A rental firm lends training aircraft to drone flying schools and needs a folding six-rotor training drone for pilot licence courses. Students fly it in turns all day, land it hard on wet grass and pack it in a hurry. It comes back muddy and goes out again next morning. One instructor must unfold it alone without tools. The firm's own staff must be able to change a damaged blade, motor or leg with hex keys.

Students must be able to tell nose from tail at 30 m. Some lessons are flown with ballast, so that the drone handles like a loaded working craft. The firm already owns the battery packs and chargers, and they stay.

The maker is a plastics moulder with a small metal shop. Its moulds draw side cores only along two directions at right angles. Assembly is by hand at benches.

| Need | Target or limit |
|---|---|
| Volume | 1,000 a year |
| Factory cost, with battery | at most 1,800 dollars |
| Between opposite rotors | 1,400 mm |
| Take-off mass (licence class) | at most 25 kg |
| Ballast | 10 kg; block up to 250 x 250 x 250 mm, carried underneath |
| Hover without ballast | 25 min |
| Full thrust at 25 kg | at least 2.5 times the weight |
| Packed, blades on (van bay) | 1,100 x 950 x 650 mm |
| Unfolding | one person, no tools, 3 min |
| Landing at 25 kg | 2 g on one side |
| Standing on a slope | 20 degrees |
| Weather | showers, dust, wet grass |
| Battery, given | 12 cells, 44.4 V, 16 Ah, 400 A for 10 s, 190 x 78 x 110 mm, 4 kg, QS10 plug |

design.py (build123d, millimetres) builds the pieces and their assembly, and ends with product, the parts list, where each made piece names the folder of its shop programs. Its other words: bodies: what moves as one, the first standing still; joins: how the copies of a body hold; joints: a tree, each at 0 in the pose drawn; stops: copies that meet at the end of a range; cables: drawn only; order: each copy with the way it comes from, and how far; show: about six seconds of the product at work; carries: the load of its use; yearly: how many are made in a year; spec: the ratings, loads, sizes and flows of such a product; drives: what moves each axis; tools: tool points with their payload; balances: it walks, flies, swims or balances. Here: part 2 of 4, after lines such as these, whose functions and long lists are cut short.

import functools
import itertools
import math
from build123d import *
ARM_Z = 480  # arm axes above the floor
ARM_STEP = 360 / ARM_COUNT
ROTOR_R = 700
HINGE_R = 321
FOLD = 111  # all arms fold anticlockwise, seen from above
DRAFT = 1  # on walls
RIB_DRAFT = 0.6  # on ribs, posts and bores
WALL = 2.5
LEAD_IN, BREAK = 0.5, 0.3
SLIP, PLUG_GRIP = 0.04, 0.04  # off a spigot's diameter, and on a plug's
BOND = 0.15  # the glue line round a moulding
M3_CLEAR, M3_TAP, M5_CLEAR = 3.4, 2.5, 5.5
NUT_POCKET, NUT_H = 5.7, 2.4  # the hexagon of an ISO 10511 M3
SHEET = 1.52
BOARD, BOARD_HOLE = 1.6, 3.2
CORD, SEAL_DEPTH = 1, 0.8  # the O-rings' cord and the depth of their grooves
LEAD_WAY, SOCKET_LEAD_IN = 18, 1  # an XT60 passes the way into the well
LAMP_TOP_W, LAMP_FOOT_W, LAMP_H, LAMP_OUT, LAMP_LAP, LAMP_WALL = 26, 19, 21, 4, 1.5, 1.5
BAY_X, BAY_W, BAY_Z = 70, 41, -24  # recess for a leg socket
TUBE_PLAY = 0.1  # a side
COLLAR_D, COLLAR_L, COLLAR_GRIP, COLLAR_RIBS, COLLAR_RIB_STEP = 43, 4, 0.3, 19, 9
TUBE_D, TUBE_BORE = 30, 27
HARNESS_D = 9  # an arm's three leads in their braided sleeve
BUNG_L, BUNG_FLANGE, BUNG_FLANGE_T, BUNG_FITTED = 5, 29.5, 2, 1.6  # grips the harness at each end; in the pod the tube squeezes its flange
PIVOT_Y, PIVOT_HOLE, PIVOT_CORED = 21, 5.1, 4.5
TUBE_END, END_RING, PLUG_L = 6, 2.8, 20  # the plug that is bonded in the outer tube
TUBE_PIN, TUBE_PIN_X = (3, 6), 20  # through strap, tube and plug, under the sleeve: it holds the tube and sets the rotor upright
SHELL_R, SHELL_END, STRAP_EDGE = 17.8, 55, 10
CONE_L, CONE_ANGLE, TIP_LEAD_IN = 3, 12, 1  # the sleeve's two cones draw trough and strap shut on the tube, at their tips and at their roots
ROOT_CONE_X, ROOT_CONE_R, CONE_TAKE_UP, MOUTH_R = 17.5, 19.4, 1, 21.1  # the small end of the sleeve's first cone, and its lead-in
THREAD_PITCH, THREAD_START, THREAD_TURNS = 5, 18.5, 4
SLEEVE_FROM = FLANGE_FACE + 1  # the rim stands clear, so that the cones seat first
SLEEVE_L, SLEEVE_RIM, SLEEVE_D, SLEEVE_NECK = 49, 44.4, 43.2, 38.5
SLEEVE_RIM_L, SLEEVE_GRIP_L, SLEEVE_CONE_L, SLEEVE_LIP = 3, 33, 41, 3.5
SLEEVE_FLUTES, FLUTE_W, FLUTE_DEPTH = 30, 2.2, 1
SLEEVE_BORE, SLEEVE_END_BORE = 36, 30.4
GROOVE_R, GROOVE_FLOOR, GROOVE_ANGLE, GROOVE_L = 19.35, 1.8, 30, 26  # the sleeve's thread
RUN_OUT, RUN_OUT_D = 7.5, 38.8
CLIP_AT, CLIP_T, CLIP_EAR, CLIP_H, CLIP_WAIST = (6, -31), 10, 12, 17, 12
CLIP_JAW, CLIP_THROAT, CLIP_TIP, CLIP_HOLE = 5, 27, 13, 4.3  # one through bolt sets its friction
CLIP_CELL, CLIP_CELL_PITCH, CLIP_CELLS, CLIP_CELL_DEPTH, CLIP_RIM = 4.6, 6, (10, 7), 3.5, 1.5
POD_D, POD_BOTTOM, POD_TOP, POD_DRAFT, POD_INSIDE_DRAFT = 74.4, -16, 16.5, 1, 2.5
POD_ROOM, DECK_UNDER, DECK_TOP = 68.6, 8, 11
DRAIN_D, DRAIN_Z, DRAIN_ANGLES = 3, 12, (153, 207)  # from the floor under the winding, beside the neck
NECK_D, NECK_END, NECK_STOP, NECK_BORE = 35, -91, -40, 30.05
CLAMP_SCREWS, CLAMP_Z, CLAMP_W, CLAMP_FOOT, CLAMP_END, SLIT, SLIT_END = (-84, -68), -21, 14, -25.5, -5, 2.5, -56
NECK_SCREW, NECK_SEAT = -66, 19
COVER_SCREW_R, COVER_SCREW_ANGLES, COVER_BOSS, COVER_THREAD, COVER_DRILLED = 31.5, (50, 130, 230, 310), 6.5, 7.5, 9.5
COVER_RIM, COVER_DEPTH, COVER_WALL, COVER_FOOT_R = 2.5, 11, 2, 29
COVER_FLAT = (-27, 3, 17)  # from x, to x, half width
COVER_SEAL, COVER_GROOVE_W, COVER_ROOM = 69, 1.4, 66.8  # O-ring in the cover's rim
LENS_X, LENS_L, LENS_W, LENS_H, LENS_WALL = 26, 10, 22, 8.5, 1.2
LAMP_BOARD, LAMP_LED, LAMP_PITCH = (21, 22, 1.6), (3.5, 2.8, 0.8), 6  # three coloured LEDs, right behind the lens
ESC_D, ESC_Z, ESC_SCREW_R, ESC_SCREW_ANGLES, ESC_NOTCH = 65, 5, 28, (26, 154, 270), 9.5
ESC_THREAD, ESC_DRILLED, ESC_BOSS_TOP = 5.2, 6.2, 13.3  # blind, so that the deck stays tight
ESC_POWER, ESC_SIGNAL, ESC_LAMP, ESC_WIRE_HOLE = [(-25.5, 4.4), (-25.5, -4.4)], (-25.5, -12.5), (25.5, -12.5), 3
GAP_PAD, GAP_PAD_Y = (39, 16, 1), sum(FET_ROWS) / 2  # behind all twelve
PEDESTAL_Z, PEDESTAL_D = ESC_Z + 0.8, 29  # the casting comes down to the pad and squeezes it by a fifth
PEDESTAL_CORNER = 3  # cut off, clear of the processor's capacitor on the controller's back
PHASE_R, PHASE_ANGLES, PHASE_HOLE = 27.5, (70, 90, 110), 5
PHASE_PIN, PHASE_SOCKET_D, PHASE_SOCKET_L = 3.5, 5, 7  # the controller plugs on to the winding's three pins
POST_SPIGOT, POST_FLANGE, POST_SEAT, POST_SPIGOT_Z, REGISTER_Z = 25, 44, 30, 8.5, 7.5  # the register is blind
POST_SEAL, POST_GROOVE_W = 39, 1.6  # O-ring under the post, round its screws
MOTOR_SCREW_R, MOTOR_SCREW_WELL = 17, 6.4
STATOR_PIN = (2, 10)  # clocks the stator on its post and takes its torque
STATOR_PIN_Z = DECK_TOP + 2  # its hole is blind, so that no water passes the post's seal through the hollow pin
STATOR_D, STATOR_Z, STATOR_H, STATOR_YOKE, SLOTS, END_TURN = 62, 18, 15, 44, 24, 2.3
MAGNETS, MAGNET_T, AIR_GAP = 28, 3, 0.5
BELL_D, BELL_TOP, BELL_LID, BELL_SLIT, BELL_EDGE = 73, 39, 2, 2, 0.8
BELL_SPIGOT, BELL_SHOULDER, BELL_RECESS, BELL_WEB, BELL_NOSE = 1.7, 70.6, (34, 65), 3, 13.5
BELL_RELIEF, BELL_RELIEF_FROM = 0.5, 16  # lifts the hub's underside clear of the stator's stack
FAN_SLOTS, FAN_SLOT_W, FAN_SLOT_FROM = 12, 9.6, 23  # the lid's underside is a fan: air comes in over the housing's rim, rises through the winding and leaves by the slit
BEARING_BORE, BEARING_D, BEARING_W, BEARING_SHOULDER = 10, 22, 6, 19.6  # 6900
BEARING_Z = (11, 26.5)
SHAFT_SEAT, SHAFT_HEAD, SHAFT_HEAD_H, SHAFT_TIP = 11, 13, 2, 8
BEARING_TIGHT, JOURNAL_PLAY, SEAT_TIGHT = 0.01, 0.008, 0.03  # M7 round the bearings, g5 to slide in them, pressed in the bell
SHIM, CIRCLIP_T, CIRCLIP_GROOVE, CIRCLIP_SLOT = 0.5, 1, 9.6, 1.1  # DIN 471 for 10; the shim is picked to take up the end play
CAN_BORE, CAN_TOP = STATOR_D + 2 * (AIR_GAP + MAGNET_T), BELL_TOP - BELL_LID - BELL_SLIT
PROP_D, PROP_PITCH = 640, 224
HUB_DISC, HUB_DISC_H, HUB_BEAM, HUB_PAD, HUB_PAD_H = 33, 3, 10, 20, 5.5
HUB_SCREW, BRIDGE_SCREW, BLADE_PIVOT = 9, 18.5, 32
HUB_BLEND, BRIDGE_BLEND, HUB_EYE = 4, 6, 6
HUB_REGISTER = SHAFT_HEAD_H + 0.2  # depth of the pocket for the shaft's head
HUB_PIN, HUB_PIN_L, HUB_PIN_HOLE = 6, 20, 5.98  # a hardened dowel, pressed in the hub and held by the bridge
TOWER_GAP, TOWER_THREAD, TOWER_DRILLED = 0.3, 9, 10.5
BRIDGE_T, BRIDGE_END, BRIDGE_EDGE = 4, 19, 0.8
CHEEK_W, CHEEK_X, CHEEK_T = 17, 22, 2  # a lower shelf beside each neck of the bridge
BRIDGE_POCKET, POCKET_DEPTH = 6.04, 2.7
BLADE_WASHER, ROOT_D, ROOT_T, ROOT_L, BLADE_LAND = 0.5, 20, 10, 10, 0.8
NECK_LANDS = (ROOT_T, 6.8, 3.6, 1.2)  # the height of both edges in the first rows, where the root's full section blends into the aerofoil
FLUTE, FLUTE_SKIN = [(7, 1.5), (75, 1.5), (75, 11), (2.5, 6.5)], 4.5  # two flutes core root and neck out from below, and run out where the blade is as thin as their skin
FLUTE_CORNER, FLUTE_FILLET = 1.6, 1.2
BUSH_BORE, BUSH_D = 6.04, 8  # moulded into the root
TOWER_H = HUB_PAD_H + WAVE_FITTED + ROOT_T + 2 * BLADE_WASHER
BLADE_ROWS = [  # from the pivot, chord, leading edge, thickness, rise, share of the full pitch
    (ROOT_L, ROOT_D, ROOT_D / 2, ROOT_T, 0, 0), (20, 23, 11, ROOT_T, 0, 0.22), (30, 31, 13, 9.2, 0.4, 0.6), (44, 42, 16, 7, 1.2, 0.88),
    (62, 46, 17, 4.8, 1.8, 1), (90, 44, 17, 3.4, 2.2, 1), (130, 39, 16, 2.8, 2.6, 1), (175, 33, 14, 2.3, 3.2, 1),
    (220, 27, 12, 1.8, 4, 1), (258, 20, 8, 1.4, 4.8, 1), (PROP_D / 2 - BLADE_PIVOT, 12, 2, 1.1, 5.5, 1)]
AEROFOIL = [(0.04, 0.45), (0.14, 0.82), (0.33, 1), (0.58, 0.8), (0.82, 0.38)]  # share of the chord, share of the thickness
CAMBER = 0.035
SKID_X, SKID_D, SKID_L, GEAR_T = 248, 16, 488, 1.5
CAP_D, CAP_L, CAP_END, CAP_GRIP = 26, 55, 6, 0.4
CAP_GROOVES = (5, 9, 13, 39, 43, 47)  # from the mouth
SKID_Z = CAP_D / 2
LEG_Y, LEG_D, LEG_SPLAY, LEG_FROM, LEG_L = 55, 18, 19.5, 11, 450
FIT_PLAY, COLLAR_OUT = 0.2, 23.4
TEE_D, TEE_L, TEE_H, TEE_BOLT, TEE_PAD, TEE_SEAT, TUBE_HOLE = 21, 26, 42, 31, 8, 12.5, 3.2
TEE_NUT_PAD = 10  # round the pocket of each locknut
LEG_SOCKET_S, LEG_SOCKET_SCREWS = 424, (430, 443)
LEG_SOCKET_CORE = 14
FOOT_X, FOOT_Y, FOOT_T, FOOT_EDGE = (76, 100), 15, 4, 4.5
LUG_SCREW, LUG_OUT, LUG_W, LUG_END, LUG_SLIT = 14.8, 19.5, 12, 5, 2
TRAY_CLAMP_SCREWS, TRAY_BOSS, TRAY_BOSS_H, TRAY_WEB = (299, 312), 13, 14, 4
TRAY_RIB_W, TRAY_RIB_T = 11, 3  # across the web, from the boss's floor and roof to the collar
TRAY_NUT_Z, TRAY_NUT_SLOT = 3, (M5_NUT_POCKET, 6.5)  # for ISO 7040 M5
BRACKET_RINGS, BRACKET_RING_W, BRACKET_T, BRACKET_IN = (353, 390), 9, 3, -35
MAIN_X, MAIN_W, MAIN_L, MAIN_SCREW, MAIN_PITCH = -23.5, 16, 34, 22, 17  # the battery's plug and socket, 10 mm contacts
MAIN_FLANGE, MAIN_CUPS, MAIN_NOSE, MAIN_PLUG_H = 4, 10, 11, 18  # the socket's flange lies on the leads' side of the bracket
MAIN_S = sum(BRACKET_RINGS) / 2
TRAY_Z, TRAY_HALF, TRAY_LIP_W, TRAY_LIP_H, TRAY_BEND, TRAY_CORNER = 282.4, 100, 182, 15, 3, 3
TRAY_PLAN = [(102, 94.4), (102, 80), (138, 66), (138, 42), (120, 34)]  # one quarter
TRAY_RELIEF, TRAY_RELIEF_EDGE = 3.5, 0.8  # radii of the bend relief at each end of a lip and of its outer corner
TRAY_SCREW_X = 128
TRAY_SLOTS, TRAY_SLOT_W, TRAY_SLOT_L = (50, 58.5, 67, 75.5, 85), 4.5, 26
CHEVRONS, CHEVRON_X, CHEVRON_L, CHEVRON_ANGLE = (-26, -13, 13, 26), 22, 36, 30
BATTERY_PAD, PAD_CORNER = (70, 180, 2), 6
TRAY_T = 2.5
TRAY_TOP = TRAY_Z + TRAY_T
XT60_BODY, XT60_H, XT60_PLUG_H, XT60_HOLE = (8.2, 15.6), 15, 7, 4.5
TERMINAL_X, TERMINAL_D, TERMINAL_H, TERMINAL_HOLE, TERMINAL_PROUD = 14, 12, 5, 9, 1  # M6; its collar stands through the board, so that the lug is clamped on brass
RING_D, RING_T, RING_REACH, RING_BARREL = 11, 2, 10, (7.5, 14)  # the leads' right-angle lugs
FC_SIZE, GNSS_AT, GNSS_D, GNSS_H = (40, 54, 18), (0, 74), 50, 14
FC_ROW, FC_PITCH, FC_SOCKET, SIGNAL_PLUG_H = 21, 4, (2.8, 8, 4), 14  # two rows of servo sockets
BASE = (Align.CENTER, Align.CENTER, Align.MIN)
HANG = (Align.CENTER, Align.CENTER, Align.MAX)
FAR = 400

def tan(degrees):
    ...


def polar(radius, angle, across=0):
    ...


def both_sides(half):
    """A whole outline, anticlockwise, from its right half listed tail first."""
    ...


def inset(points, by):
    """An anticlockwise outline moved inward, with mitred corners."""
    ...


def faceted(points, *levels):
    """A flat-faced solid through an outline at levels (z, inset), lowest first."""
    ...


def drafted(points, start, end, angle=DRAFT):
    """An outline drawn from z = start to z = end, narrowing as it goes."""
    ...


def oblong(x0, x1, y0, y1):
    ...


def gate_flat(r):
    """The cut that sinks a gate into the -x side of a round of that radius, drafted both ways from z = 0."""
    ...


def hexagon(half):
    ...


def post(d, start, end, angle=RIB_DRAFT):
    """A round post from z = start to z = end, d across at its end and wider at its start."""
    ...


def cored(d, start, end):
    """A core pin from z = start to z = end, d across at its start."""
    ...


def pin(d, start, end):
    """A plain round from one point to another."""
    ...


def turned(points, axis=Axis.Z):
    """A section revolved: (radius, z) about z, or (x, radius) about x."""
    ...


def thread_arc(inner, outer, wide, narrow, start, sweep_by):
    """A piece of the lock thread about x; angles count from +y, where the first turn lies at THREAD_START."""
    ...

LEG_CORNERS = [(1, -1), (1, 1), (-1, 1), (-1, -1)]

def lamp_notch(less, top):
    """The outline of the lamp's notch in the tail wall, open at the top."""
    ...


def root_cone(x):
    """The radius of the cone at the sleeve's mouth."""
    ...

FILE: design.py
def sleeve_outside():
    """The lock sleeve's fluted outside; x counts from the hinge's pivot."""
    x = SLEEVE_FROM
    lean = (SLEEVE_GRIP_L - SLEEVE_RIM_L) * tan(RIB_DRAFT)
    with BuildPart() as outside:
        add(turned([(x, 0), (x + SLEEVE_L, 0), (x + SLEEVE_L, SLEEVE_NECK / 2 - 0.8), (x + SLEEVE_L - 0.8, SLEEVE_NECK / 2), (x + SLEEVE_CONE_L, SLEEVE_NECK / 2 + 0.1),
                    (x + SLEEVE_GRIP_L, SLEEVE_D / 2 - lean), (x + SLEEVE_RIM_L, SLEEVE_D / 2), (x + SLEEVE_RIM_L, SLEEVE_RIM / 2 - SLEEVE_RIM_L * tan(DRAFT)), (x, SLEEVE_RIM / 2)], Axis.X))
        flute = Plane.YZ * drafted(oblong(SLEEVE_D / 2 - FLUTE_DEPTH, SLEEVE_D, -FLUTE_W / 2, FLUTE_W / 2), x + SLEEVE_CONE_L, x + SLEEVE_RIM_L + 1, RIB_DRAFT)
        add([Rot(360 * n / SLEEVE_FLUTES, 0, 0) * flute for n in range(SLEEVE_FLUTES)], mode=Mode.SUBTRACT)
    return outside.part


def sleeve_section(stock=0, draft=0):
    """The sleeve's inside as (x, radius), from its mouth to its lip: lead-in, first cone, chamfer, bore and second cone."""
    r, lip = SLEEVE_BORE / 2, SLEEVE_FROM + SLEEVE_L - SLEEVE_LIP
    lead_in = SLEEVE_FROM + (MOUTH_R - root_cone(SLEEVE_FROM)) / (1 - tan(CONE_ANGLE))
    bore = ROOT_CONE_X + ROOT_CONE_R - r
    cone = SHELL_END - TIP_LEAD_IN - CONE_L - (r - SHELL_R) / tan(CONE_ANGLE)
    section = [(SLEEVE_FROM, MOUTH_R), (lead_in, root_cone(lead_in)), (ROOT_CONE_X, ROOT_CONE_R), (bore, r), (cone, r - (cone - bore) * tan(draft)), (lip, r - (lip - cone) * tan(CONE_ANGLE))]
    return [(x, radius - stock) for x, radius in section]


def sleeve_bore(stock=0, draft=0):
    section, end = sleeve_section(stock, draft), SLEEVE_FROM + SLEEVE_L
    return turned([(SLEEVE_FROM, 0), (end, 0), (end, SLEEVE_END_BORE / 2), (end - SLEEVE_LIP, SLEEVE_END_BORE / 2), *section[::-1]], Axis.X)


@functools.cache
def make_lock_sleeve():
    x, bore = SLEEVE_FROM, SLEEVE_BORE / 2
    with BuildPart() as sleeve:
        add(sleeve_outside())
        add(sleeve_bore(), mode=Mode.SUBTRACT)
        add(pin(RUN_OUT_D, (x + GROOVE_L, 0, 0), (x + GROOVE_L + RUN_OUT, 0, 0)), mode=Mode.SUBTRACT)
        sunk = bore - 0.3
        turn = thread_arc(sunk, GROOVE_R, GROOVE_FLOOR + 2 * (GROOVE_R - sunk) * tan(GROOVE_ANGLE / 2), GROOVE_FLOOR, 10, 360)
        for n in range(-1, THREAD_TURNS + 1):
            add(Pos(THREAD_PITCH * n, 0, 0) * turn, mode=Mode.SUBTRACT)
    return sleeve.part


def clip_reach():
    """From the clip's pivot to the axis of the next arm's folded tube."""
    on_tube = Vector(HINGE_R, PIVOT_Y) + Vector(*polar(0, FOLD, -PIVOT_Y))
    pivot = Vector(*polar(HINGE_R + CLIP_AT[0], ARM_STEP, CLIP_AT[1]))
    return (pivot - on_tube).dot(Vector(*polar(1, FOLD + 90)))


@functools.cache
def clip_moulding():
    """Drawn flat: it points to -x from its pivot, which lies along y."""
    reach, seat, half = clip_reach(), TUBE_D / 2 + 0.05, CLIP_T / 2
    outer = seat + CLIP_JAW
    barb = math.sqrt(seat**2 - (CLIP_THROAT / 2) ** 2)
    with BuildPart() as clip:
        with BuildSketch() as outline:
            with BuildLine():
                root = Vector(-reach, 0) + Vector(*polar(outer, 52))
                Polyline((-half - 0.1, 0), (-half - 0.1, CLIP_EAR + 0.05), (half, CLIP_EAR + 0.05), (half, CLIP_H), (-half - 2, CLIP_H))
                ThreePointArc((-half - 2, CLIP_H), (-reach / 2, CLIP_WAIST), root)
                ThreePointArc(root, (-reach, outer), (-reach - barb - 2, outer - 0.8))
                Polyline((-reach - barb - 2, outer - 0.8), (-reach - CLIP_TIP, outer + 0.2), (-reach - CLIP_TIP, outer - 2.4), (-reach - barb, CLIP_THROAT / 2))
                RadiusArc((-reach - barb, CLIP_THROAT / 2), (-reach + seat, 0), seat)
                mirror(about=Plane.XZ)
            make_face()
        extrude(amount=half, taper=RIB_DRAFT)
        with BuildSketch(Plane.XY.offset(half), mode=Mode.PRIVATE) as cells:
            with Locations((-half - 2 - CLIP_CELL / 2 - CLIP_CELL_PITCH * (CLIP_CELLS[0] - 1) / 2, 0)), GridLocations(CLIP_CELL_PITCH, CLIP_CELL_PITCH, *CLIP_CELLS):
                Rectangle(CLIP_CELL, CLIP_CELL)
            add(offset(outline.sketch, -CLIP_RIM, mode=Mode.PRIVATE), mode=Mode.INTERSECT)
        extrude([cell for cell in cells.sketch.faces() if cell.area > CLIP_CELL], amount=-CLIP_CELL_DEPTH, mode=Mode.SUBTRACT)
        mirror(about=Plane.XY)
        with BuildSketch(Plane.XZ):  # the ears are round about the pivot
            Polygon(*oblong(0, CLIP_T, -CLIP_T, CLIP_T), align=None)
            Circle(half - 0.1, mode=Mode.SUBTRACT)
        extrude(amount=CLIP_H + 1, both=True, mode=Mode.SUBTRACT)
    return clip.part


def make_stow_clip():
    with BuildPart() as clip:
        add(clip_moulding())
        add(pin(CLIP_HOLE, (0, -CLIP_H, 0), (0, CLIP_H, 0)), mode=Mode.SUBTRACT)
    return clip.part


OUTER_FROM, OUTER_TO = HINGE_R + TUBE_END, ROTOR_R + NECK_STOP - BUNG_FITTED


def make_outer_tube():
    with BuildPart() as tube:
        with BuildSketch(Plane.YZ.offset(OUTER_FROM)):
            Circle(TUBE_D / 2)
            Circle(TUBE_BORE / 2, mode=Mode.SUBTRACT)
        extrude(amount=OUTER_TO - OUTER_FROM)
        add(pin(3.1, (ROTOR_R + NECK_SCREW, 0, 0), (ROTOR_R + NECK_SCREW, 0, TUBE_D)), mode=Mode.SUBTRACT)  # clocks the pod
        add(pin(TUBE_PIN[0], (HINGE_R + TUBE_PIN_X, 0, 0), (HINGE_R + TUBE_PIN_X, TUBE_D, 0)), mode=Mode.SUBTRACT)  # drilled in the same jig: clocks the tube on its hinge
    return tube.part


# ================================================================ motor pod
COVER_SCREWS = [polar(COVER_SCREW_R, a) for a in COVER_SCREW_ANGLES]
ESC_SCREWS = [polar(ESC_SCREW_R, a) for a in ESC_SCREW_ANGLES]
PHASES = [polar(PHASE_R, a) for a in PHASE_ANGLES]
MOTOR_SCREWS = [polar(MOTOR_SCREW_R, 45 + 90 * k) for k in range(4)]
HUB_SCREWS = [(sx * HUB_SCREW, sy * HUB_SCREW) for sx, sy in LEG_CORNERS]
POD_RIM = POD_D / 2 + POD_BOTTOM * tan(POD_DRAFT)


def pod_casting(stock=0):
    """The pod as it leaves the die, before its bores and holes; stock lies on the motor's seat."""
    r, room = POD_D / 2, POD_ROOM / 2
    with BuildPart() as pod:
        add(turned([(NECK_END, 0), (-r + 8, 0), (-r + 8, NECK_D / 2), (NECK_END + 0.6, NECK_D / 2), (NECK_END, NECK_D / 2 - 0.6)], Axis.X))
        add(Pos(NECK_SCREW, 0) * post(COVER_BOSS, NECK_D / 2 - 1, NECK_SEAT, 5))
        add(drafted(oblong(CLAMP_SCREWS[0] + CLAMP_END, CLAMP_SCREWS[1] - CLAMP_END, -CLAMP_W / 2 - 0.2, CLAMP_W / 2 + 0.2), -TUBE_D / 2, CLAMP_FOOT))
        add([pin(POD_D + 0.4, (0, 0, POD_BOTTOM), (0, 0, -FAR)), pin(POD_D + 0.4, (0, 0, POD_TOP), (0, 0, FAR))], mode=Mode.SUBTRACT)
        add(turned([(0, POD_BOTTOM), (POD_RIM, POD_BOTTOM), (r, 0), (r - POD_TOP * tan(POD_DRAFT), POD_TOP), (0, POD_TOP)]))
        add(turned([(0, POD_BOTTOM), (room, POD_BOTTOM), (room - (DECK_UNDER - 1 - POD_BOTTOM) * tan(POD_INSIDE_DRAFT), DECK_UNDER - 1), (room - 2, DECK_UNDER), (0, DECK_UNDER)]), mode=Mode.SUBTRACT)
        add(turned([(0, DECK_TOP + stock), (POST_FLANGE / 2 + 1.5, DECK_TOP + stock), (POST_FLANGE / 2 + 2, DECK_TOP - 0.3), (room - 1.4, DECK_TOP - 0.3), (room - 0.4, DECK_TOP + 0.7), (room, POD_TOP), (0, POD_TOP)]), mode=Mode.SUBTRACT)
        add([Pos(*p) * post(COVER_BOSS, DECK_UNDER + 1, POD_BOTTOM, 1.5) for p in COVER_SCREWS])
        add([Rot(0, 0, a) * drafted(oblong(COVER_SCREW_R, room + 1, -COVER_BOSS / 2 - 0.3, COVER_BOSS / 2 + 0.3), DECK_UNDER + 1, POD_BOTTOM, 1.5) for a in COVER_SCREW_ANGLES])
        add([Pos(*p) * post(COVER_BOSS, DECK_UNDER + 1, end, 3) for p in ESC_SCREWS for end in (ESC_Z, ESC_BOSS_TOP)])
        w, l, _ = GAP_PAD
        x, near, far = w / 2 + LEAD_IN, GAP_PAD_Y - l / 2 - LEAD_IN, GAP_PAD_Y + l / 2 + LEAD_IN
        pedestal = [(-x, near), (x - PEDESTAL_CORNER, near), (x, near + PEDESTAL_CORNER), (x, far), (-x, far)]
        add([drafted(pedestal, DECK_UNDER + 1, PEDESTAL_Z, 3), post(PEDESTAL_D, DECK_UNDER + 1, PEDESTAL_Z, 3)])
        add([Pos(*p) * post(MOTOR_SCREW_WELL, ESC_Z, DECK_UNDER, 5) for p in MOTOR_SCREWS], mode=Mode.SUBTRACT)
        add(drafted(oblong(NECK_END - 1, SLIT_END, -SLIT / 2, SLIT / 2), CLAMP_FOOT - 1, -TUBE_D / 2 + 2), mode=Mode.SUBTRACT)
    return pod.part


def neck_way():
    """The cored way from the tube's stop into the pod."""
    return Plane.YZ * post(LEAD_WAY - LEAD_IN, NECK_STOP - 1, 3 - POD_ROOM / 2, 2)


@functools.cache
def make_pod_housing():
    bore = NECK_BORE / 2
    with BuildPart() as pod:
        add(pod_casting())
        add(turned([(NECK_END, 0), (NECK_STOP, 0), (NECK_STOP, bore), (NECK_END + LEAD_IN, bore), (NECK_END, bore + LEAD_IN)], Axis.X), mode=Mode.SUBTRACT)  # for 30 mm tube
        add(neck_way(), mode=Mode.SUBTRACT)
        add(make_ring(POST_SEAL, POST_SEAL + 2 * POST_GROOVE_W, DECK_TOP - SEAL_DEPTH, DECK_TOP), mode=Mode.SUBTRACT)
        add([pin(POST_SPIGOT, (0, 0, REGISTER_Z), (0, 0, DECK_TOP))]
            + [pin(DRAIN_D, (*polar(POD_ROOM / 2 - 2, a), DRAIN_Z), (*polar(POD_D / 2, a), DRAIN_Z)) for a in DRAIN_ANGLES]
            + [pin(M3_CLEAR, (*p, DECK_UNDER), (*p, DECK_TOP)) for p in MOTOR_SCREWS]
            + [pin(PHASE_HOLE, (*p, DECK_UNDER - 1), (*p, DECK_TOP)) for p in PHASES]
            + [pin(3, (*p, ESC_Z), (*p, ESC_Z + ESC_THREAD)) for p in ESC_SCREWS]  # M3
            + [pin(3, (*p, POD_BOTTOM), (*p, POD_BOTTOM + COVER_THREAD)) for p in COVER_SCREWS]
            + [pin(3, (NECK_SCREW, 0, 0), (NECK_SCREW, 0, NECK_D))]
            + [pin(M3_CLEAR, (x, -CLAMP_W, CLAMP_Z), (x, 0, CLAMP_Z)) for x in CLAMP_SCREWS], mode=Mode.SUBTRACT)
        add([pin(3, (x, 0, CLAMP_Z), (x, CLAMP_W, CLAMP_Z)) for x in CLAMP_SCREWS]
            + [pin(M3_TAP, (*p, ESC_Z), (*p, ESC_Z + ESC_DRILLED)) for p in ESC_SCREWS]
            + [pin(M3_TAP, (*p, POD_BOTTOM), (*p, POD_BOTTOM + COVER_DRILLED)) for p in COVER_SCREWS], mode=Mode.SUBTRACT)
    return pod.part


def cover_form(wall=0):
    """The pod cover's faceted dish, hanging from z = 0. With a wall, the room inside it."""
    x0, x1, y = COVER_FLAT
    rim, reach = POD_RIM - wall, POD_RIM + 1
    with BuildPart() as form:
        for z, outline in ((wall - COVER_DEPTH, oblong(x0, x1, -y, y)), (wall - COVER_RIM, oblong(-reach - 8, reach, -reach, reach)), (wall + 1, oblong(-reach - 8, reach, -reach, reach))):
            with BuildSketch(Plane.XY.offset(z)):
                Polygon(*outline, align=None)
        loft(ruled=True)
        add(turned([(0, wall - COVER_DEPTH - 1), (COVER_FOOT_R - wall / 2, wall - COVER_DEPTH - 1), (rim - 0.1, wall / 2 - COVER_RIM), (rim, 0), (0, 0)]), mode=Mode.INTERSECT)
    return form.part


def lens_outline(grow=0):
    return inset(oblong(LENS_X - LENS_L / 2, LENS_X + LENS_L / 2, -LENS_W / 2, LENS_W / 2), -grow)


def cover_room():
    with BuildPart() as room:
        add(cover_form(COVER_WALL))
        add(cored(COVER_ROOM, 0, -COVER_DEPTH), mode=Mode.INTERSECT)
        add([Pos(*p) * post(COVER_BOSS + 2, -COVER_DEPTH, 0) for p in COVER_SCREWS], mode=Mode.SUBTRACT)
        add(drafted(lens_outline(1.8), -COVER_DEPTH, -LENS_WALL), mode=Mode.SUBTRACT)
    return room.part


def cover_groove():
    return make_ring(COVER_SEAL, COVER_SEAL + 2 * COVER_GROOVE_W, -SEAL_DEPTH, 0)


@functools.cache
def make_pod_cover():
    with BuildPart() as cover:
        add(cover_form())
        add([cover_room(), cover_groove()], mode=Mode.SUBTRACT)
        add(drafted(lens_outline(BOND), -LENS_WALL, -COVER_DEPTH), mode=Mode.SUBTRACT)
        add([Pos(*p) * post(6, -COVER_DEPTH, -COVER_RIM, 2) for p in COVER_SCREWS], mode=Mode.SUBTRACT)
        add([pin(M3_CLEAR, (*p, -COVER_RIM), (*p, 0)) for p in COVER_SCREWS], mode=Mode.SUBTRACT)
    return cover.part


def make_pod_lens():
    with BuildPart() as lens:
        add(drafted(lens_outline(), -LENS_WALL, -LENS_H))
        chamfer(lens.faces().sort_by(Axis.Z)[0].edges(), 0.8)
        add(drafted(lens_outline(1), -LENS_WALL, 0) & pin(COVER_ROOM - 2 * BOND, (0, 0, -LENS_WALL), (0, 0, 0)))
        add(drafted(lens_outline(-LENS_WALL), 0, LENS_WALL - LENS_H), mode=Mode.SUBTRACT)
    return lens.part


def turned_over(p):
    return (p[0], -p[1])


def make_speed_controller():
    """The bare board, parts side up; it hangs in the pod turned over about x."""
    with BuildPart() as board:
        with BuildSketch():
            Circle(ESC_D / 2)
            with Locations(*COVER_SCREWS):
                Circle(ESC_NOTCH / 2, mode=Mode.SUBTRACT)
            with Locations(*map(turned_over, ESC_SCREWS)):
                Circle(BOARD_HOLE / 2, mode=Mode.SUBTRACT)
            with Locations(*map(turned_over, ESC_POWER)):
                Circle(ESC_WIRE_HOLE / 2, mode=Mode.SUBTRACT)
            with Locations(*map(turned_over, PHASES)):
                Circle(PHASE_SOCKET_D / 2, mode=Mode.SUBTRACT)
        extrude(amount=BOARD)
    return board.part


def post_section():
    """The stator post's outside and its bore, each as (radius, z) from the top down."""
    c, seat, shoulder, flange = BREAK, (BEARING_D - BEARING_TIGHT) / 2, BEARING_SHOULDER / 2, POST_FLANGE / 2
    spigot, stator = (POST_SPIGOT - SLIP) / 2, (POST_SEAT - SLIP) / 2
    low, high = BEARING_Z[0] + BEARING_W, BEARING_Z[1]
    top = high + BEARING_W
    return ([(stator - LEAD_IN, top), (stator, top - LEAD_IN), (stator, STATOR_Z), (flange - c, STATOR_Z), (flange, STATOR_Z - c),
             (flange, DECK_TOP + c), (flange - c, DECK_TOP), (spigot, DECK_TOP), (spigot, POST_SPIGOT_Z + c), (spigot - c, POST_SPIGOT_Z)],
            [(seat + c, top), (seat, top - c), (seat, high), (shoulder, high), (shoulder, low), (seat, low), (seat, POST_SPIGOT_Z + c), (seat + c, POST_SPIGOT_Z)])


def make_stator_post():
    outside, bore = post_section()
    with BuildPart() as part:
        add(turned(outside + bore[::-1]))
        add([pin(3, (*p, DECK_TOP), (*p, STATOR_Z)) for p in MOTOR_SCREWS], mode=Mode.SUBTRACT)  # M3
        add(pin(STATOR_PIN[0], (MOTOR_SCREW_R, 0, STATOR_PIN_Z), (MOTOR_SCREW_R, 0, STATOR_Z)), mode=Mode.SUBTRACT)
    return part.part


def bell_section():
    """The bell's outside as (radius, z), from the nose that bears on the inner ring up to the top face."""
    r, lid, spigot = BELL_D / 2, BELL_TOP - BELL_LID, (CAN_BORE - SLIP) / 2
    nose, under, shoulder = BEARING_Z[1] + BEARING_W, CAN_TOP - BELL_SPIGOT, BELL_SHOULDER / 2
    return [(BELL_NOSE / 2, nose), (BELL_NOSE / 2 + under - nose, under), (spigot - BREAK, under), (spigot, under + BREAK), (spigot, CAN_TOP), (shoulder, CAN_TOP), (shoulder, lid),
            (r, lid), (r, BELL_TOP - BELL_EDGE), (r - BELL_EDGE, BELL_TOP)]


def make_bell():
    outside, hole = bell_section(), SHAFT_SEAT / 2
    nose, under = outside[0][1], outside[1][1]
    with BuildPart() as bell:
        add(turned([(hole, nose), *outside, (hole + BREAK, BELL_TOP), (hole, BELL_TOP - BREAK)]))
        add(make_ring(*BELL_RECESS, nose, BELL_TOP - BELL_WEB), mode=Mode.SUBTRACT)  # clears the end turns
        add(make_ring(BELL_RELIEF_FROM, BELL_RECESS[1], nose, under + BELL_RELIEF), mode=Mode.SUBTRACT)
        with BuildSketch(Plane.XY.offset(nose)):
            with PolarLocations(FAN_SLOT_FROM + BELL_D / 4, FAN_SLOTS):
                SlotCenterToCenter(BELL_D / 2, FAN_SLOT_W)
        extrude(amount=BELL_TOP - BELL_LID - nose, mode=Mode.SUBTRACT)
        add([pin(3, (*p, nose), (*p, BELL_TOP)) for p in HUB_SCREWS], mode=Mode.SUBTRACT)  # M3
    return bell.part


CIRCLIP_Z = BEARING_Z[0] - SHIM - CIRCLIP_T


def shaft_section(stock=0):
    """The motor shaft as (radius, z) from its tip, without the circlip's groove; stock lies on journal and seat."""
    r, seat, head = (BEARING_BORE - JOURNAL_PLAY) / 2 + stock, (SHAFT_SEAT + SEAT_TIGHT) / 2 + stock, (SHAFT_HEAD - SLIP) / 2
    step, top = BEARING_Z[1] + BEARING_W + LEAD_IN, BELL_TOP + SHAFT_HEAD_H
    return [(r - stock - LEAD_IN, SHAFT_TIP), (r, SHAFT_TIP + LEAD_IN + stock), (r, step), (seat, step + 2 * LEAD_IN), (seat, BELL_TOP), (head, BELL_TOP), (head, top - BREAK), (head - BREAK, top)]


def make_motor_shaft():
    section = shaft_section()
    with BuildPart() as shaft:
        add(turned([(0, SHAFT_TIP), *section, (0, section[-1][1])]))
        add(make_ring(CIRCLIP_GROOVE, SHAFT_HEAD, CIRCLIP_Z, CIRCLIP_Z + CIRCLIP_SLOT), mode=Mode.SUBTRACT)
    return shaft.part


def make_stator_core():
    with BuildPart() as core:
        with BuildSketch(Plane.XY.offset(STATOR_Z)):
            Circle(STATOR_D / 2)
            with PolarLocations(0, SLOTS, 180 / SLOTS):
                Polygon((STATOR_YOKE / 2, -1.4), (STATOR_D / 2 - 1, -2.4), (STATOR_D / 2 - 1, -0.9), (STATOR_D, -0.9), (STATOR_D, 0.9),
                        (STATOR_D / 2 - 1, 0.9), (STATOR_D / 2 - 1, 2.4), (STATOR_YOKE / 2, 1.4), align=None, mode=Mode.SUBTRACT)
            Circle(POST_SEAT / 2, mode=Mode.SUBTRACT)
            with Locations((MOTOR_SCREW_R, 0)):
                Circle(STATOR_PIN[0] / 2 + TUBE_PLAY, mode=Mode.SUBTRACT)
        extrude(amount=STATOR_H)
    return core.part

def make_stator_winding():
    inner, outer = STATOR_YOKE / 2 + 0.6, STATOR_D / 2 - 1.6
    with BuildPart() as winding:
        with BuildSketch(Plane.YZ.offset(inner)):
            with Locations((0, STATOR_Z + STATOR_H / 2)):
                RectangleRounded(5.7, STATOR_H + 2 * END_TURN, 2)
                Rectangle(3.1, STATOR_H, mode=Mode.SUBTRACT)
        coil = extrude(amount=outer - inner, mode=Mode.PRIVATE)
        with PolarLocations(0, SLOTS):
            add(coil)
        add(turned([(inner + 3, STATOR_Z - END_TURN - 0.8), (outer - 0.5, STATOR_Z - END_TURN - 0.8), (outer - 0.5, STATOR_Z - END_TURN + 0.8), (inner + 3, STATOR_Z - END_TURN + 0.8)]))  # the phases' links
        r, tip = PHASE_PIN / 2, ESC_Z - PHASE_SOCKET_L + 1
        with Locations(*PHASES):
            add(turned([(0, tip), (r - 0.8, tip), (r, tip + 0.8), (r, STATOR_Z - END_TURN - 0.4), (0, STATOR_Z - END_TURN - 0.4)]))
    return winding.part


def make_magnet_ring():
    with BuildPart() as ring:
        add(turned([(CAN_BORE / 2, STATOR_Z), (BELL_D / 2, STATOR_Z), (BELL_D / 2, CAN_TOP), (CAN_BORE / 2, CAN_TOP)]))
        with BuildSketch(Plane.XY.offset(STATOR_Z)):
            with PolarLocations(STATOR_D / 2 + AIR_GAP, MAGNETS):
                Rectangle(MAGNET_T + 0.5, 5.8, align=(Align.MIN, Align.CENTER))
        extrude(amount=STATOR_H)
    return ring.part


# ================================================================ propeller
def dumbbell(end_d, waist, blend):
    """Two round ends on the blade pivots, joined by a beam."""
    with BuildSketch() as outline:
        Rectangle(2 * BLADE_PIVOT, waist)
        with Locations((BLADE_PIVOT, 0), (-BLADE_PIVOT, 0)):
            Circle(end_d / 2)
        fillet([v for v in outline.vertices() if abs(abs(v.Y) - waist / 2) < 0.01], blend)
    return outline.sketch


def hub_outline():
    with BuildSketch() as outline:
        add(dumbbell(HUB_PAD, HUB_BEAM, HUB_BLEND))
        Circle(HUB_DISC / 2)
        fillet([v for v in outline.vertices() if abs(math.hypot(v.X, v.Y) - HUB_DISC / 2) < 0.01 and abs(v.Y) > 1], HUB_BLEND)
    return outline.sketch


TOWER_FACE = BLADE_PIVOT - ROOT_D / 2 - TOWER_GAP  # the blades stop on the towers' corners


def make_prop_hub():
    with BuildPart() as hub:
        extrude(hub_outline(), amount=HUB_DISC_H)
        extrude(dumbbell(HUB_PAD, HUB_BEAM, HUB_BLEND), amount=HUB_PAD_H)
        with Locations((BRIDGE_SCREW, 0), (-BRIDGE_SCREW, 0)):
            Box(2 * (TOWER_FACE - BRIDGE_SCREW), HUB_BEAM, TOWER_H, align=BASE)
        with Locations((BLADE_PIVOT, 0), (-BLADE_PIVOT, 0)):
            Cylinder(HUB_PIN_HOLE / 2, HUB_PAD_H, align=BASE, mode=Mode.SUBTRACT)
        with Locations((BRIDGE_SCREW, 0, TOWER_H), (-BRIDGE_SCREW, 0, TOWER_H)):
            Cylinder(1.5, TOWER_THREAD, align=HANG, mode=Mode.SUBTRACT)  # M3
            Cylinder(M3_TAP / 2, TOWER_DRILLED, align=HANG, mode=Mode.SUBTRACT)
        Cylinder(SHAFT_HEAD / 2, HUB_REGISTER, align=BASE, mode=Mode.SUBTRACT)  # centres on the shaft's head
        Cylinder(HUB_EYE / 2, HUB_PAD_H, align=BASE, mode=Mode.SUBTRACT)
        add([pin(M3_CLEAR, (*p, 0), (*p, HUB_DISC_H)) for p in HUB_SCREWS], mode=Mode.SUBTRACT)
    return hub.part


def bridge_outline():
    with BuildSketch() as outline:
        Rectangle(2 * BLADE_PIVOT, HUB_BEAM)
        with PolarLocations((CHEEK_X + BLADE_PIVOT) / 2, 2):
            SlotCenterToCenter(BLADE_PIVOT - CHEEK_X, CHEEK_W)
        with PolarLocations(BLADE_PIVOT, 2):
            Circle(BRIDGE_END / 2)
        fillet([v for v in outline.vertices() if abs(abs(v.Y) - HUB_BEAM / 2) < 0.01 or (abs(abs(v.Y) - CHEEK_W / 2) < 0.01 and abs(v.X) > CHEEK_X + 1)], BRIDGE_BLEND)
    return outline.sketch


def make_prop_bridge():
    with BuildPart() as bridge:
        extrude(dumbbell(BRIDGE_END, HUB_BEAM, BRIDGE_BLEND), amount=BRIDGE_T)
        chamfer(bridge.faces().sort_by(Axis.Z)[-1].edges(), BRIDGE_EDGE)
        extrude(bridge_outline(), amount=CHEEK_T)
        with Locations((BLADE_PIVOT, 0), (-BLADE_PIVOT, 0)):
            Cylinder(BRIDGE_POCKET / 2, POCKET_DEPTH, align=BASE, mode=Mode.SUBTRACT)
        with Locations((BRIDGE_SCREW, 0), (-BRIDGE_SCREW, 0)):
            Cylinder(M3_CLEAR / 2, BRIDGE_T, align=BASE, mode=Mode.SUBTRACT)
    return bridge.part


def blade_point(row, share, height):
    """A point of a blade's section: so far back along the chord, so high over the camber line."""
    x, chord, lead, _, rise, twist = row
    slope = twist * PROP_PITCH / (2 * math.pi * (x + BLADE_PIVOT))
    y = lead - share * chord
    return (x, y, rise + y * slope + height + CAMBER * twist * chord * 4 * share * (1 - share))


def solid_blade():
    """Root, neck and aerofoil before they are cored."""
    with BuildPart() as blade:
        sections = []
        for row, land in itertools.zip_longest(BLADE_ROWS, NECK_LANDS, fillvalue=BLADE_LAND):
            halves = [(0, land / 2), *((s, (land + t * (row[3] - land)) / 2) for s, t in AEROFOIL), (1, land / 2)]
            steps = [math.sqrt(s) for s, _ in halves]
            upper, lower = ([Vector(blade_point(row, s, way * h)) for s, h in halves] for way in (1, -1))
            sections.append(Face(Wire([Edge.make_spline(upper, parameters=steps), Edge.make_line(upper[-1], lower[-1]),
                                       Edge.make_spline(lower, parameters=steps), Edge.make_line(lower[0], upper[0])])))
        loft(sections)
        with BuildSketch():
            Circle(ROOT_D / 2)
            with Locations((ROOT_L / 2, 0)):
                Rectangle(ROOT_L, ROOT_D)
        extrude(amount=ROOT_T / 2, both=True)
    return blade.part


def blade_flutes(solid):
    """The room of both flutes; their floors follow the blade's upper face."""
    with BuildPart() as flutes:
        with BuildSketch(Plane.XY.offset(-ROOT_T)) as plan:
            Polygon(*FLUTE, align=None)
            fillet(plan.vertices(), FLUTE_CORNER)
            mirror(about=Plane.XZ)
        extrude(amount=2 * ROOT_T, taper=DRAFT)
        add(Pos(0, 0, -FLUTE_SKIN) * solid, mode=Mode.INTERSECT)
        floors = flutes.faces().filter_by(lambda face: face.normal_at().Z > 0.5)
        walls = flutes.faces().filter_by(lambda face: abs(face.normal_at().Z) < 0.5)
        fillet([edge for edge in floors.edges() if edge in walls.edges()], FLUTE_FILLET)
    return flutes.part


@functools.cache
def make_blade_ccw():
    """It reaches along +x from its pivot and leads with its +y edge."""
    solid = solid_blade()
    with BuildPart() as blade:
        add(solid)
        add(blade_flutes(solid), mode=Mode.SUBTRACT)
        add(gate_flat(ROOT_D / 2), mode=Mode.SUBTRACT)
        Cylinder(BUSH_D / 2, ROOT_T, mode=Mode.SUBTRACT)
    return blade.part


def make_blade_cw():
    with BuildPart() as blade:
        add(make_blade_ccw())
        mirror(about=Plane.XZ, mode=Mode.REPLACE)
    return blade.part


# ================================================================ landing gear (z along the leg, x outward)
LEVEL = Rot(0, LEG_SPLAY, 0) * Pos(-SKID_X, 0, -SKID_Z)  # the floor's axes, as a right leg sees them
LEG_TOP = LEG_FROM + LEG_L


def make_leg():
    with BuildPart() as leg:
        with BuildSketch(Plane.XY.offset(LEG_FROM)):
            Circle(LEG_D / 2)
            Circle(LEG_D / 2 - GEAR_T, mode=Mode.SUBTRACT)
        extrude(amount=LEG_L)
        add(pin(TUBE_HOLE, (0, -LEG_D, TEE_BOLT), (0, LEG_D, TEE_BOLT)), mode=Mode.SUBTRACT)
    return leg.part


def make_skid():
    with BuildPart() as skid:
        with BuildSketch(Plane.XZ):
            Circle(SKID_D / 2)
            Circle(SKID_D / 2 - GEAR_T, mode=Mode.SUBTRACT)
        extrude(amount=SKID_L / 2, both=True)
        add([pin(TUBE_HOLE, (SKID_D, y, 0), (-SKID_D, y, 0)) for y in (-LEG_Y, LEG_Y)], mode=Mode.SUBTRACT)
    return skid.part


def make_skid_cap():
    r, bore = CAP_D / 2, SKID_D / 2 - CAP_GRIP
    with BuildPart() as cap:
        with BuildSketch(Plane.XZ) as section:
            Polygon((0, CAP_L - CAP_END), (bore, CAP_L - CAP_END), (bore, 1), (bore + 1, 0), (r, 0), (r, CAP_L), (0, CAP_L), align=None)
            fillet(section.vertices().group_by(Axis.X)[-1].sort_by(Axis.Y)[-1], 4)
            chamfer(section.vertices().group_by(Axis.X)[-1].sort_by(Axis.Y)[0], 2)
            with Locations(*((r + 0.2, z) for z in CAP_GROOVES)):
                Circle(0.6, mode=Mode.SUBTRACT)
        revolve(axis=Axis.Z)
    return cap.part


def leg_bore(start, end, d=LEG_D):
    """A bore for a tube of the landing gear, with a lead-in at its start."""
    r, c = (d + FIT_PLAY) / 2, math.copysign(LEAD_IN, end - start)
    return turned([(0, start), (r + LEAD_IN, start), (r, start + c), (r, end), (0, end)])


def skid_bore(side):
    return Rot(-90 * side, 0, 0) * leg_bore(TEE_L / 2, 0, SKID_D)


def make_skid_tee():
    nut_sides = [Pos(0, 0, TEE_BOLT) * Rot(-90, 0, 0), Rot(0, -90, 0)]  # z outward along each bolt
    with BuildPart() as tee:
        add(pin(TEE_D, (0, -TEE_L / 2, 0), (0, TEE_L / 2, 0)))
        add(turned([(0, 0), (TEE_D / 2 - 1, 0), (COLLAR_OUT / 2, LEG_FROM + 1), (COLLAR_OUT / 2, TEE_H - 0.5), (COLLAR_OUT / 2 - 0.5, TEE_H), (0, TEE_H)]))
        add(pin(TEE_PAD, (0, -TEE_SEAT, TEE_BOLT), (0, TEE_SEAT, TEE_BOLT)))
        add([Rot(0, turn, 0) * post(TEE_PAD - 1, 0, TEE_SEAT, 3) for turn in (90, -90)])
        add([side * post(TEE_NUT_PAD, 0, TEE_SEAT + NUT_H, 3) for side in nut_sides])
        add([skid_bore(side) for side in (1, -1)], mode=Mode.SUBTRACT)
        add(leg_bore(TEE_H, LEG_FROM), mode=Mode.SUBTRACT)
        add(post(LEG_SOCKET_CORE, LEG_FROM, 0), mode=Mode.SUBTRACT)
        add([pin(M3_CLEAR, (0, -TEE_L, TEE_BOLT), (0, TEE_L, TEE_BOLT)), pin(M3_CLEAR, (TEE_D, 0, 0), (-TEE_D, 0, 0))], mode=Mode.SUBTRACT)
        add([side * Pos(0, 0, TEE_SEAT) * Rot(0, 0, 30) * drafted(hexagon(NUT_POCKET / 2), NUT_H, 0) for side in nut_sides], mode=Mode.SUBTRACT)
    return tee.part


def flat_both_ways(outline, half, angle=DRAFT):
    """An outline in the xz plane, drawn to both sides with draft."""
    lean = half * tan(angle)
    return Plane.XZ * faceted(outline, (-half, lean), (0, 0), (half, lean))


def clamp_slit(start, end):
    return faceted(oblong(0, FAR, -LUG_SLIT / 2, LUG_SLIT / 2), (start, 0), (end, 0))


def clamp_holes(screws):
    """Screw holes and nut pockets across the slit."""
    with BuildPart() as holes:
        for s in screws:
            add(pin(M3_CLEAR, (LUG_SCREW, -LUG_W, s), (LUG_SCREW, LUG_W, s)))
            with BuildSketch(Plane.XZ.offset(NUT_H - LUG_W / 2)):
                with Locations((LUG_SCREW, s)):
                    RegularPolygon(NUT_POCKET / 2, 6, major_radius=False, rotation=30)
            extrude(amount=-LUG_W)
    return holes.part


def slit_collar(start, end, lug_end):
    """A collar for the leg with its clamp lugs, not yet bored or slit."""
    with BuildPart() as collar:
        add(pin(COLLAR_OUT, (0, 0, start), (0, 0, end)))
        add(flat_both_ways(oblong(LEG_D / 2 - 2, LUG_OUT, start + 0.3, lug_end - 0.3), LUG_W / 2))
    return collar.part


FOOT_PAD = ARM_Z + BAY_Z
FOOT_HOLES = [(x, y) for x in FOOT_X for y in (-FOOT_Y, FOOT_Y)]


def leg_socket_moulding():
    pad, half = FOOT_PAD, FOOT_Y + FOOT_EDGE
    lug_end = LEG_SOCKET_SCREWS[1] + LUG_END
    with BuildPart() as socket:
        add(slit_collar(LEG_SOCKET_S, LEG_TOP + 20, lug_end))
        split(bisect_by=Plane(LEVEL * Pos(0, 0, pad - 1)), keep=Keep.BOTTOM)
        add(LEVEL * flat_both_ways(oblong(FOOT_X[0] - FOOT_EDGE, FOOT_X[1] + FOOT_EDGE, pad - FOOT_T - FOOT_Y * tan(RIB_DRAFT), pad + 1), half, RIB_DRAFT))
        split(bisect_by=Plane(LEVEL * Pos(0, 0, pad)), keep=Keep.BOTTOM)
        add(leg_bore(LEG_SOCKET_S, LEG_TOP), mode=Mode.SUBTRACT)
        add(pin(LEG_SOCKET_CORE, (0, 0, LEG_TOP), (0, 0, LEG_TOP + 20)), mode=Mode.SUBTRACT)
        add(clamp_slit(LEG_SOCKET_S - 1, lug_end + 5), mode=Mode.SUBTRACT)
        add(clamp_holes(LEG_SOCKET_SCREWS), mode=Mode.SUBTRACT)
    return socket.part


def make_leg_socket():
    with BuildPart() as socket:
        add(leg_socket_moulding())
        add([LEVEL * pin(M3_CLEAR, (*p, FOOT_PAD - FOOT_T - 1), (*p, FOOT_PAD)) for p in FOOT_HOLES], mode=Mode.SUBTRACT)
    return socket.part


TRAY_CLAMP_SPAN = (TRAY_CLAMP_SCREWS[0] - LUG_END, TRAY_CLAMP_SCREWS[1] + LUG_END)


def tray_clamp_moulding():
    start, end = TRAY_CLAMP_SPAN
    foot, root = TRAY_TOP, TRAY_SCREW_X + TRAY_BOSS / 2 - TRAY_WEB / 2  # the web starts clear of the screw's hole
    with BuildPart() as clamp:
        add(slit_collar(start, end, end))
        add(LEVEL * pin(TRAY_BOSS, (TRAY_SCREW_X, 0, foot), (TRAY_SCREW_X, 0, foot + TRAY_BOSS_H)))
        seen = [(LEVEL * Pos(x, 0, z)).position for x, z in ((root, foot + TRAY_BOSS_H - 1), (root, foot + 1), (TRAY_SCREW_X + 9, foot + 1))]
        add(flat_both_ways([*((p.X, p.Z) for p in seen), (-LEG_D / 2, start + 1), (-LEG_D / 2, end - 1), (-COLLAR_OUT / 2, end - 1)], TRAY_WEB / 2))
        for z in (foot + 1, foot + TRAY_BOSS_H - TRAY_RIB_T):
            wall = [(SKID_X - (LEG_D / 2 + 1) / math.cos(math.radians(LEG_SPLAY)) - (h - SKID_Z) * tan(LEG_SPLAY), h) for h in (z, z + TRAY_RIB_T)]
            add(LEVEL * flat_both_ways([(TRAY_SCREW_X, z), *wall, (TRAY_SCREW_X, z + TRAY_RIB_T)], TRAY_RIB_W / 2))
        add(leg_bore(start, end), mode=Mode.SUBTRACT)
        add(clamp_slit(start - 1, end + 1), mode=Mode.SUBTRACT)
        add(clamp_holes(TRAY_CLAMP_SCREWS), mode=Mode.SUBTRACT)
        with Locations(LEVEL * Pos(TRAY_SCREW_X, 0, foot + TRAY_NUT_Z)):
            Box(TRAY_NUT_SLOT[0], TRAY_BOSS, TRAY_NUT_SLOT[1], align=BASE, mode=Mode.SUBTRACT)
    return clamp.part


def make_tray_clamp():
    with BuildPart() as clamp:
        add(tray_clamp_moulding())
        add(LEVEL * pin(M5_CLEAR, (TRAY_SCREW_X, 0, TRAY_TOP), (TRAY_SCREW_X, 0, TRAY_TOP + 2 * TRAY_BOSS_H)), mode=Mode.SUBTRACT)
    return clamp.part


BRACKET_SPAN = (BRACKET_RINGS[0] - BRACKET_RING_W / 2, BRACKET_RINGS[1] + BRACKET_RING_W / 2)


def make_plug_bracket():
    start, end = BRACKET_SPAN
    with BuildPart() as bracket:
        for s in BRACKET_RINGS:
            add(slit_collar(s - BRACKET_RING_W / 2, s + BRACKET_RING_W / 2, s + BRACKET_RING_W / 2))
        with BuildSketch(Plane.XZ) as plate:
            root, edge, half = -LEG_D / 2 - 1, MAIN_X + MAIN_W / 2, MAIN_SCREW + 5
            Polygon((BRACKET_IN, MAIN_S - half), (edge, MAIN_S - half), (root, start + 0.5), (root, end - 0.5), (edge, MAIN_S + half), (BRACKET_IN, MAIN_S + half), align=None)
            fillet(plate.vertices().group_by(Axis.X)[0], 5)
            with Locations((MAIN_X, MAIN_S)):
                Rectangle(MAIN_W + 0.4, MAIN_L + 0.4, mode=Mode.SUBTRACT)  # for a panel QS10
                with Locations((0, MAIN_SCREW), (0, -MAIN_SCREW)):
                    Circle(M3_CLEAR / 2, mode=Mode.SUBTRACT)
        extrude(amount=BRACKET_T / 2, both=True)
        add(leg_bore(start, end), mode=Mode.SUBTRACT)
        add(clamp_slit(start - 1, end + 1), mode=Mode.SUBTRACT)
        add(clamp_holes(BRACKET_RINGS), mode=Mode.SUBTRACT)
    return bracket.part


def tray_flat(lip_end):
    """The tray's outline and holes, with its lips reaching to y = lip_end; whole lips have round corners."""
    quarter = [(TRAY_LIP_W / 2, lip_end), (TRAY_LIP_W / 2, TRAY_PLAN[0][1]), *TRAY_PLAN]
    with BuildSketch() as flat:
        Polygon(*both_sides([*((x, -y) for x, y in quarter), *reversed(quarter)]), align=None)
        fillet([v for v in flat.vertices() if abs(v.X) > TRAY_LIP_W / 2 + 1 or abs(v.Y) > TRAY_HALF], TRAY_CORNER)
        with Locations(*((sx * (TRAY_LIP_W / 2 + TRAY_RELIEF), sy * TRAY_PLAN[0][1]) for sx, sy in LEG_CORNERS)):
            Circle(TRAY_RELIEF, mode=Mode.SUBTRACT)
        fillet([v for v in flat.vertices() if math.isclose(abs(v.X), TRAY_LIP_W / 2 + 2 * TRAY_RELIEF)], TRAY_RELIEF_EDGE)
        with Locations(*((sx * TRAY_SCREW_X, sy * LEG_Y) for sx, sy in LEG_CORNERS)):
            Circle(M5_CLEAR / 2, mode=Mode.SUBTRACT)
        with Locations(*((sx * x, y) for x in TRAY_SLOTS for sx in (1, -1) for y in (-LEG_Y, 0, LEG_Y))):
            SlotOverall(TRAY_SLOT_L, TRAY_SLOT_W, rotation=90, mode=Mode.SUBTRACT)
        for y in CHEVRONS:
            for sx in (1, -1):
                with Locations((sx * CHEVRON_X, y)):
                    SlotOverall(CHEVRON_L, TRAY_SLOT_W, rotation=math.copysign(CHEVRON_ANGLE, sx * y), mode=Mode.SUBTRACT)
    return flat.sketch


def make_tray():
    outer = TRAY_BEND + TRAY_T
    bend_y = TRAY_HALF - outer
    with BuildPart() as tray:
        extrude(tray_flat(bend_y), amount=TRAY_T)
        with BuildSketch(Plane.YZ):
            with Locations((bend_y, outer)):
                Circle(outer)
                Circle(TRAY_BEND, mode=Mode.SUBTRACT)
                Rectangle(outer, outer, align=(Align.MIN, Align.MAX), mode=Mode.INTERSECT)
            Polygon(*oblong(TRAY_HALF - TRAY_T, TRAY_HALF, outer, TRAY_LIP_H), align=None)
            mirror(about=Plane.YZ)
        extrude(amount=TRAY_LIP_W / 2, both=True)
        fillet(tray.edges().filter_by(Axis.Y).group_by(Axis.Z)[-1], TRAY_CORNER)
    return tray.part


def make_battery_pad():
    with BuildPart() as pad:
        with BuildSketch():
            RectangleRounded(*BATTERY_PAD[:2], PAD_CORNER)
        extrude(amount=BATTERY_PAD[2])
    return pad.part


# ================================================================ bought parts
HEADS = {("cap", 3): (5.5, 3, 2.5), ("cap", 5): (8.5, 5, 4), ("button", 3): (5.7, 1.65, 2), ("button", 4): (7.6, 2.2, 2.5), ("button", 5): (9.5, 2.75, 3), ("button", 6): (10.5, 3.3, 4)}  # across, high, key


@functools.cache
def make_screw(kind, d, length):
    across, high, key = HEADS[kind, d]
    crown = [(across / 2, 0.9 * high), (0.45 * across, high)] if kind == "cap" else [(across / 2, 0.15 * high), (0.42 * across, 0.55 * high), (0.22 * across, high)]
    with BuildPart() as screw:
        add(turned([(0, -length), (0.38 * d, -length), (d / 2, 0.12 * d - length), (d / 2, 0), (across / 2, 0), *crown, (0, high)]))
        with BuildSketch(Plane.XY.offset(high)):
            RegularPolygon(key / 2, 6, major_radius=False)
        extrude(amount=-0.55 * high, mode=Mode.SUBTRACT)
    return screw.part


def make_tapping_screw():
    with BuildPart() as screw:
        add(turned([(0, -9.5), (0.3, -9.5), (1.45, -7.2), (1.45, 0), (2.75, 0), (2.75, 1.4), (1.8, 2.4), (0, 2.4)]))
        with Locations((0, 0, 2.4)):
            Box(2.8, 0.7, 2.4, mode=Mode.SUBTRACT)
            Box(0.7, 2.8, 2.4, mode=Mode.SUBTRACT)
    return screw.part


def make_nut(d, flats, high, collar):
    with BuildPart() as nut:
        with BuildSketch():
            RegularPolygon(flats / 2, 6, major_radius=False)
        extrude(amount=high)
        Cylinder(0.47 * flats, high + collar, align=BASE)  # holds the nylon ring
        Cylinder(d / 2, high + collar, align=BASE, mode=Mode.SUBTRACT)
    return nut.part


def make_ring(bore, outside, start, end):
    with BuildPart() as ring:
        with BuildSketch(Plane.XY.offset(start)):
            Circle(outside / 2)
            Circle(bore / 2, mode=Mode.SUBTRACT)
        extrude(amount=end - start)
    return ring.part


def make_o_ring(bore):
    with BuildPart() as ring:
        Torus((bore + CORD) / 2, CORD / 2)
    return ring.part


def make_dowel():
    r = HUB_PIN / 2
    return turned([(0, 0), (r - BREAK, 0), (r, 1.2), (r, HUB_PIN_L - LEAD_IN), (r - LEAD_IN, HUB_PIN_L), (0, HUB_PIN_L)])


def make_spring_pin(d, length):
    wall = d / 5
    with BuildPart() as spring_pin:
        Cylinder(d / 2, length, align=BASE)
        chamfer(spring_pin.edges().filter_by(GeomType.CIRCLE), wall / 2)
        Cylinder(d / 2 - wall, length, align=BASE, mode=Mode.SUBTRACT)
        Box(0.12 * d, d, length, align=(Align.CENTER, Align.MAX, Align.MIN), mode=Mode.SUBTRACT)
    return spring_pin.part


def make_blade_bush():
    return make_ring(BUSH_BORE, BUSH_D, -ROOT_T / 2, ROOT_T / 2)


def make_lead_grommet():
    """Its flange lies behind x = 0, its spigot points to +x."""
    bore, r = HARNESS_D / 2, (LEAD_WAY + COLLAR_GRIP) / 2
    return turned([(-BUNG_FLANGE_T, bore), (BUNG_L, bore), (BUNG_L, r - 1), (BUNG_L - 1, r), (0, r), (0, BUNG_FLANGE / 2), (-BUNG_FLANGE_T, BUNG_FLANGE / 2)], Axis.X)


def make_pod_lamp():
    with BuildPart() as lamp:
        with Locations((LENS_X + LENS_L / 2 - LAMP_BOARD[0] / 2, 0)):
            add(make_block(LAMP_BOARD))
        with Locations((LENS_X, 0)), GridLocations(1, LAMP_PITCH, 1, 3):
            Box(*LAMP_LED, align=HANG)
    return lamp.part


def make_circlip():
    inner = CIRCLIP_GROOVE / 2
    with BuildPart() as ring:
        with BuildSketch():
            with Locations((0, 0.36)):
                Circle(inner + 1.44)
            with Locations((-2.7, -5.5), (2.7, -5.5)):
                Rectangle(3, 4.4)
                with Locations((0, -0.5)):
                    Circle(0.75, mode=Mode.SUBTRACT)
            Circle(inner, mode=Mode.SUBTRACT)
            Rectangle(2.4, 12, align=(Align.CENTER, Align.MAX), mode=Mode.SUBTRACT)
        extrude(amount=CIRCLIP_T)
    return ring.part


def make_grommet(hole, bore, lip, ways=((0, 0),)):
    with BuildPart() as grommet:
        with Locations((0, 0, -lip), (0, 0, SHEET)):
            Cylinder(hole / 2 + lip, lip, align=BASE)
        fillet(grommet.edges().filter_by(GeomType.CIRCLE), 0.4 * lip)
        Cylinder(hole / 2, SHEET, align=BASE)
        with Locations(*ways):
            Cylinder(bore / 2, FAR, mode=Mode.SUBTRACT)
    return grommet.part


def make_block(size, corner=2):
    with BuildPart() as block:
        Box(*size, align=BASE)
        fillet(block.edges().filter_by(Axis.Z), corner)
    return block.part


def make_flight_controller():
    with BuildPart() as unit:
        add(make_block(FC_SIZE, 3))
        chamfer(unit.faces().sort_by(Axis.Z)[-1].edges(), 1)
        with Locations((0, 0, FC_SIZE[2])), GridLocations(FC_PITCH, 2 * FC_ROW, 8, 2):
            Box(*FC_SOCKET, align=HANG, mode=Mode.SUBTRACT)
    return unit.part


def make_signal_plug():
    w, l, deep = FC_SOCKET
    with BuildPart() as plug:
        with Locations((0, 0, -deep)):
            Box(w + PLUG_GRIP, l + PLUG_GRIP, SIGNAL_PLUG_H, align=BASE)
    return plug.part


def make_gnss():
    with BuildPart() as unit:
        Cylinder(GNSS_D / 2, GNSS_H, align=BASE)
        fillet(unit.faces().sort_by(Axis.Z)[-1].edges(), 5)
    return unit.part


def make_tail_lamp():
    with BuildPart() as lamp:
        add(faceted(lamp_notch(LAMP_LAP + 0.5, -1), (-WALL - 5, 0), (-WALL, 0)))
        with Locations((0, -LAMP_H / 2, -WALL)):
            Cylinder(2.5, 3, align=BASE)
    return lamp.part


def make_xt60_socket():
    with BuildPart() as socket:
        add(make_block((*XT60_BODY, XT60_H), 1.5))
        with Locations((0, 0, XT60_H)):
            Box(XT60_BODY[0] - 1.6, XT60_BODY[1] - 1.6, 7, align=HANG, mode=Mode.SUBTRACT)
    return socket.part


def make_xt60_plug():
    with BuildPart() as plug:
        add(make_block((*XT60_BODY, XT60_PLUG_H), 1.5))
        Box(XT60_BODY[0] - 1.6 + PLUG_GRIP, XT60_BODY[1] - 1.6 + PLUG_GRIP, 6.8, align=HANG)
    return plug.part


def make_board_terminal():
    """Its head stands on z = 0, its collar passes the board."""
    r, collar, foot = TERMINAL_D / 2, (TERMINAL_HOLE - 2 * TUBE_PLAY) / 2, -BOARD - TERMINAL_PROUD
    return turned([(3, foot), (collar, foot), (collar, 0), (r, 0), (r, TERMINAL_H), (3, TERMINAL_H)])  # M6


def make_ring_lug():
    """Its palm lies on z = 0, its barrel stands up beside it."""
    d, high = RING_BARREL
    with BuildPart() as lug:
        with BuildSketch():
            Circle(RING_D / 2)
            Rectangle(RING_REACH, d, align=(Align.MIN, Align.CENTER))
            Circle(3.2, mode=Mode.SUBTRACT)
        extrude(amount=RING_T)
        with Locations((RING_REACH, 0)):
            Cylinder(d / 2, high, align=BASE)
    return lug.part


def make_battery_socket():
    """Its flange lies behind z = 0 and its mouth looks to +z."""
    with BuildPart() as socket:
        add(Pos(0, 0, -MAIN_FLANGE) * make_block((MAIN_W + 3, 2 * MAIN_SCREW + 8, MAIN_FLANGE), 4))
        add(Pos(0, 0, -MAIN_CUPS) * make_block((MAIN_W, MAIN_L, MAIN_CUPS + MAIN_NOSE)))
        with Locations((0, 0, MAIN_NOSE)):
            Box(MAIN_W - 3, MAIN_L - 3, MAIN_NOSE, align=HANG, mode=Mode.SUBTRACT)
        with Locations((0, MAIN_SCREW), (0, -MAIN_SCREW)):
            Cylinder(1.5, MAIN_FLANGE, align=HANG, mode=Mode.SUBTRACT)
    return socket.part
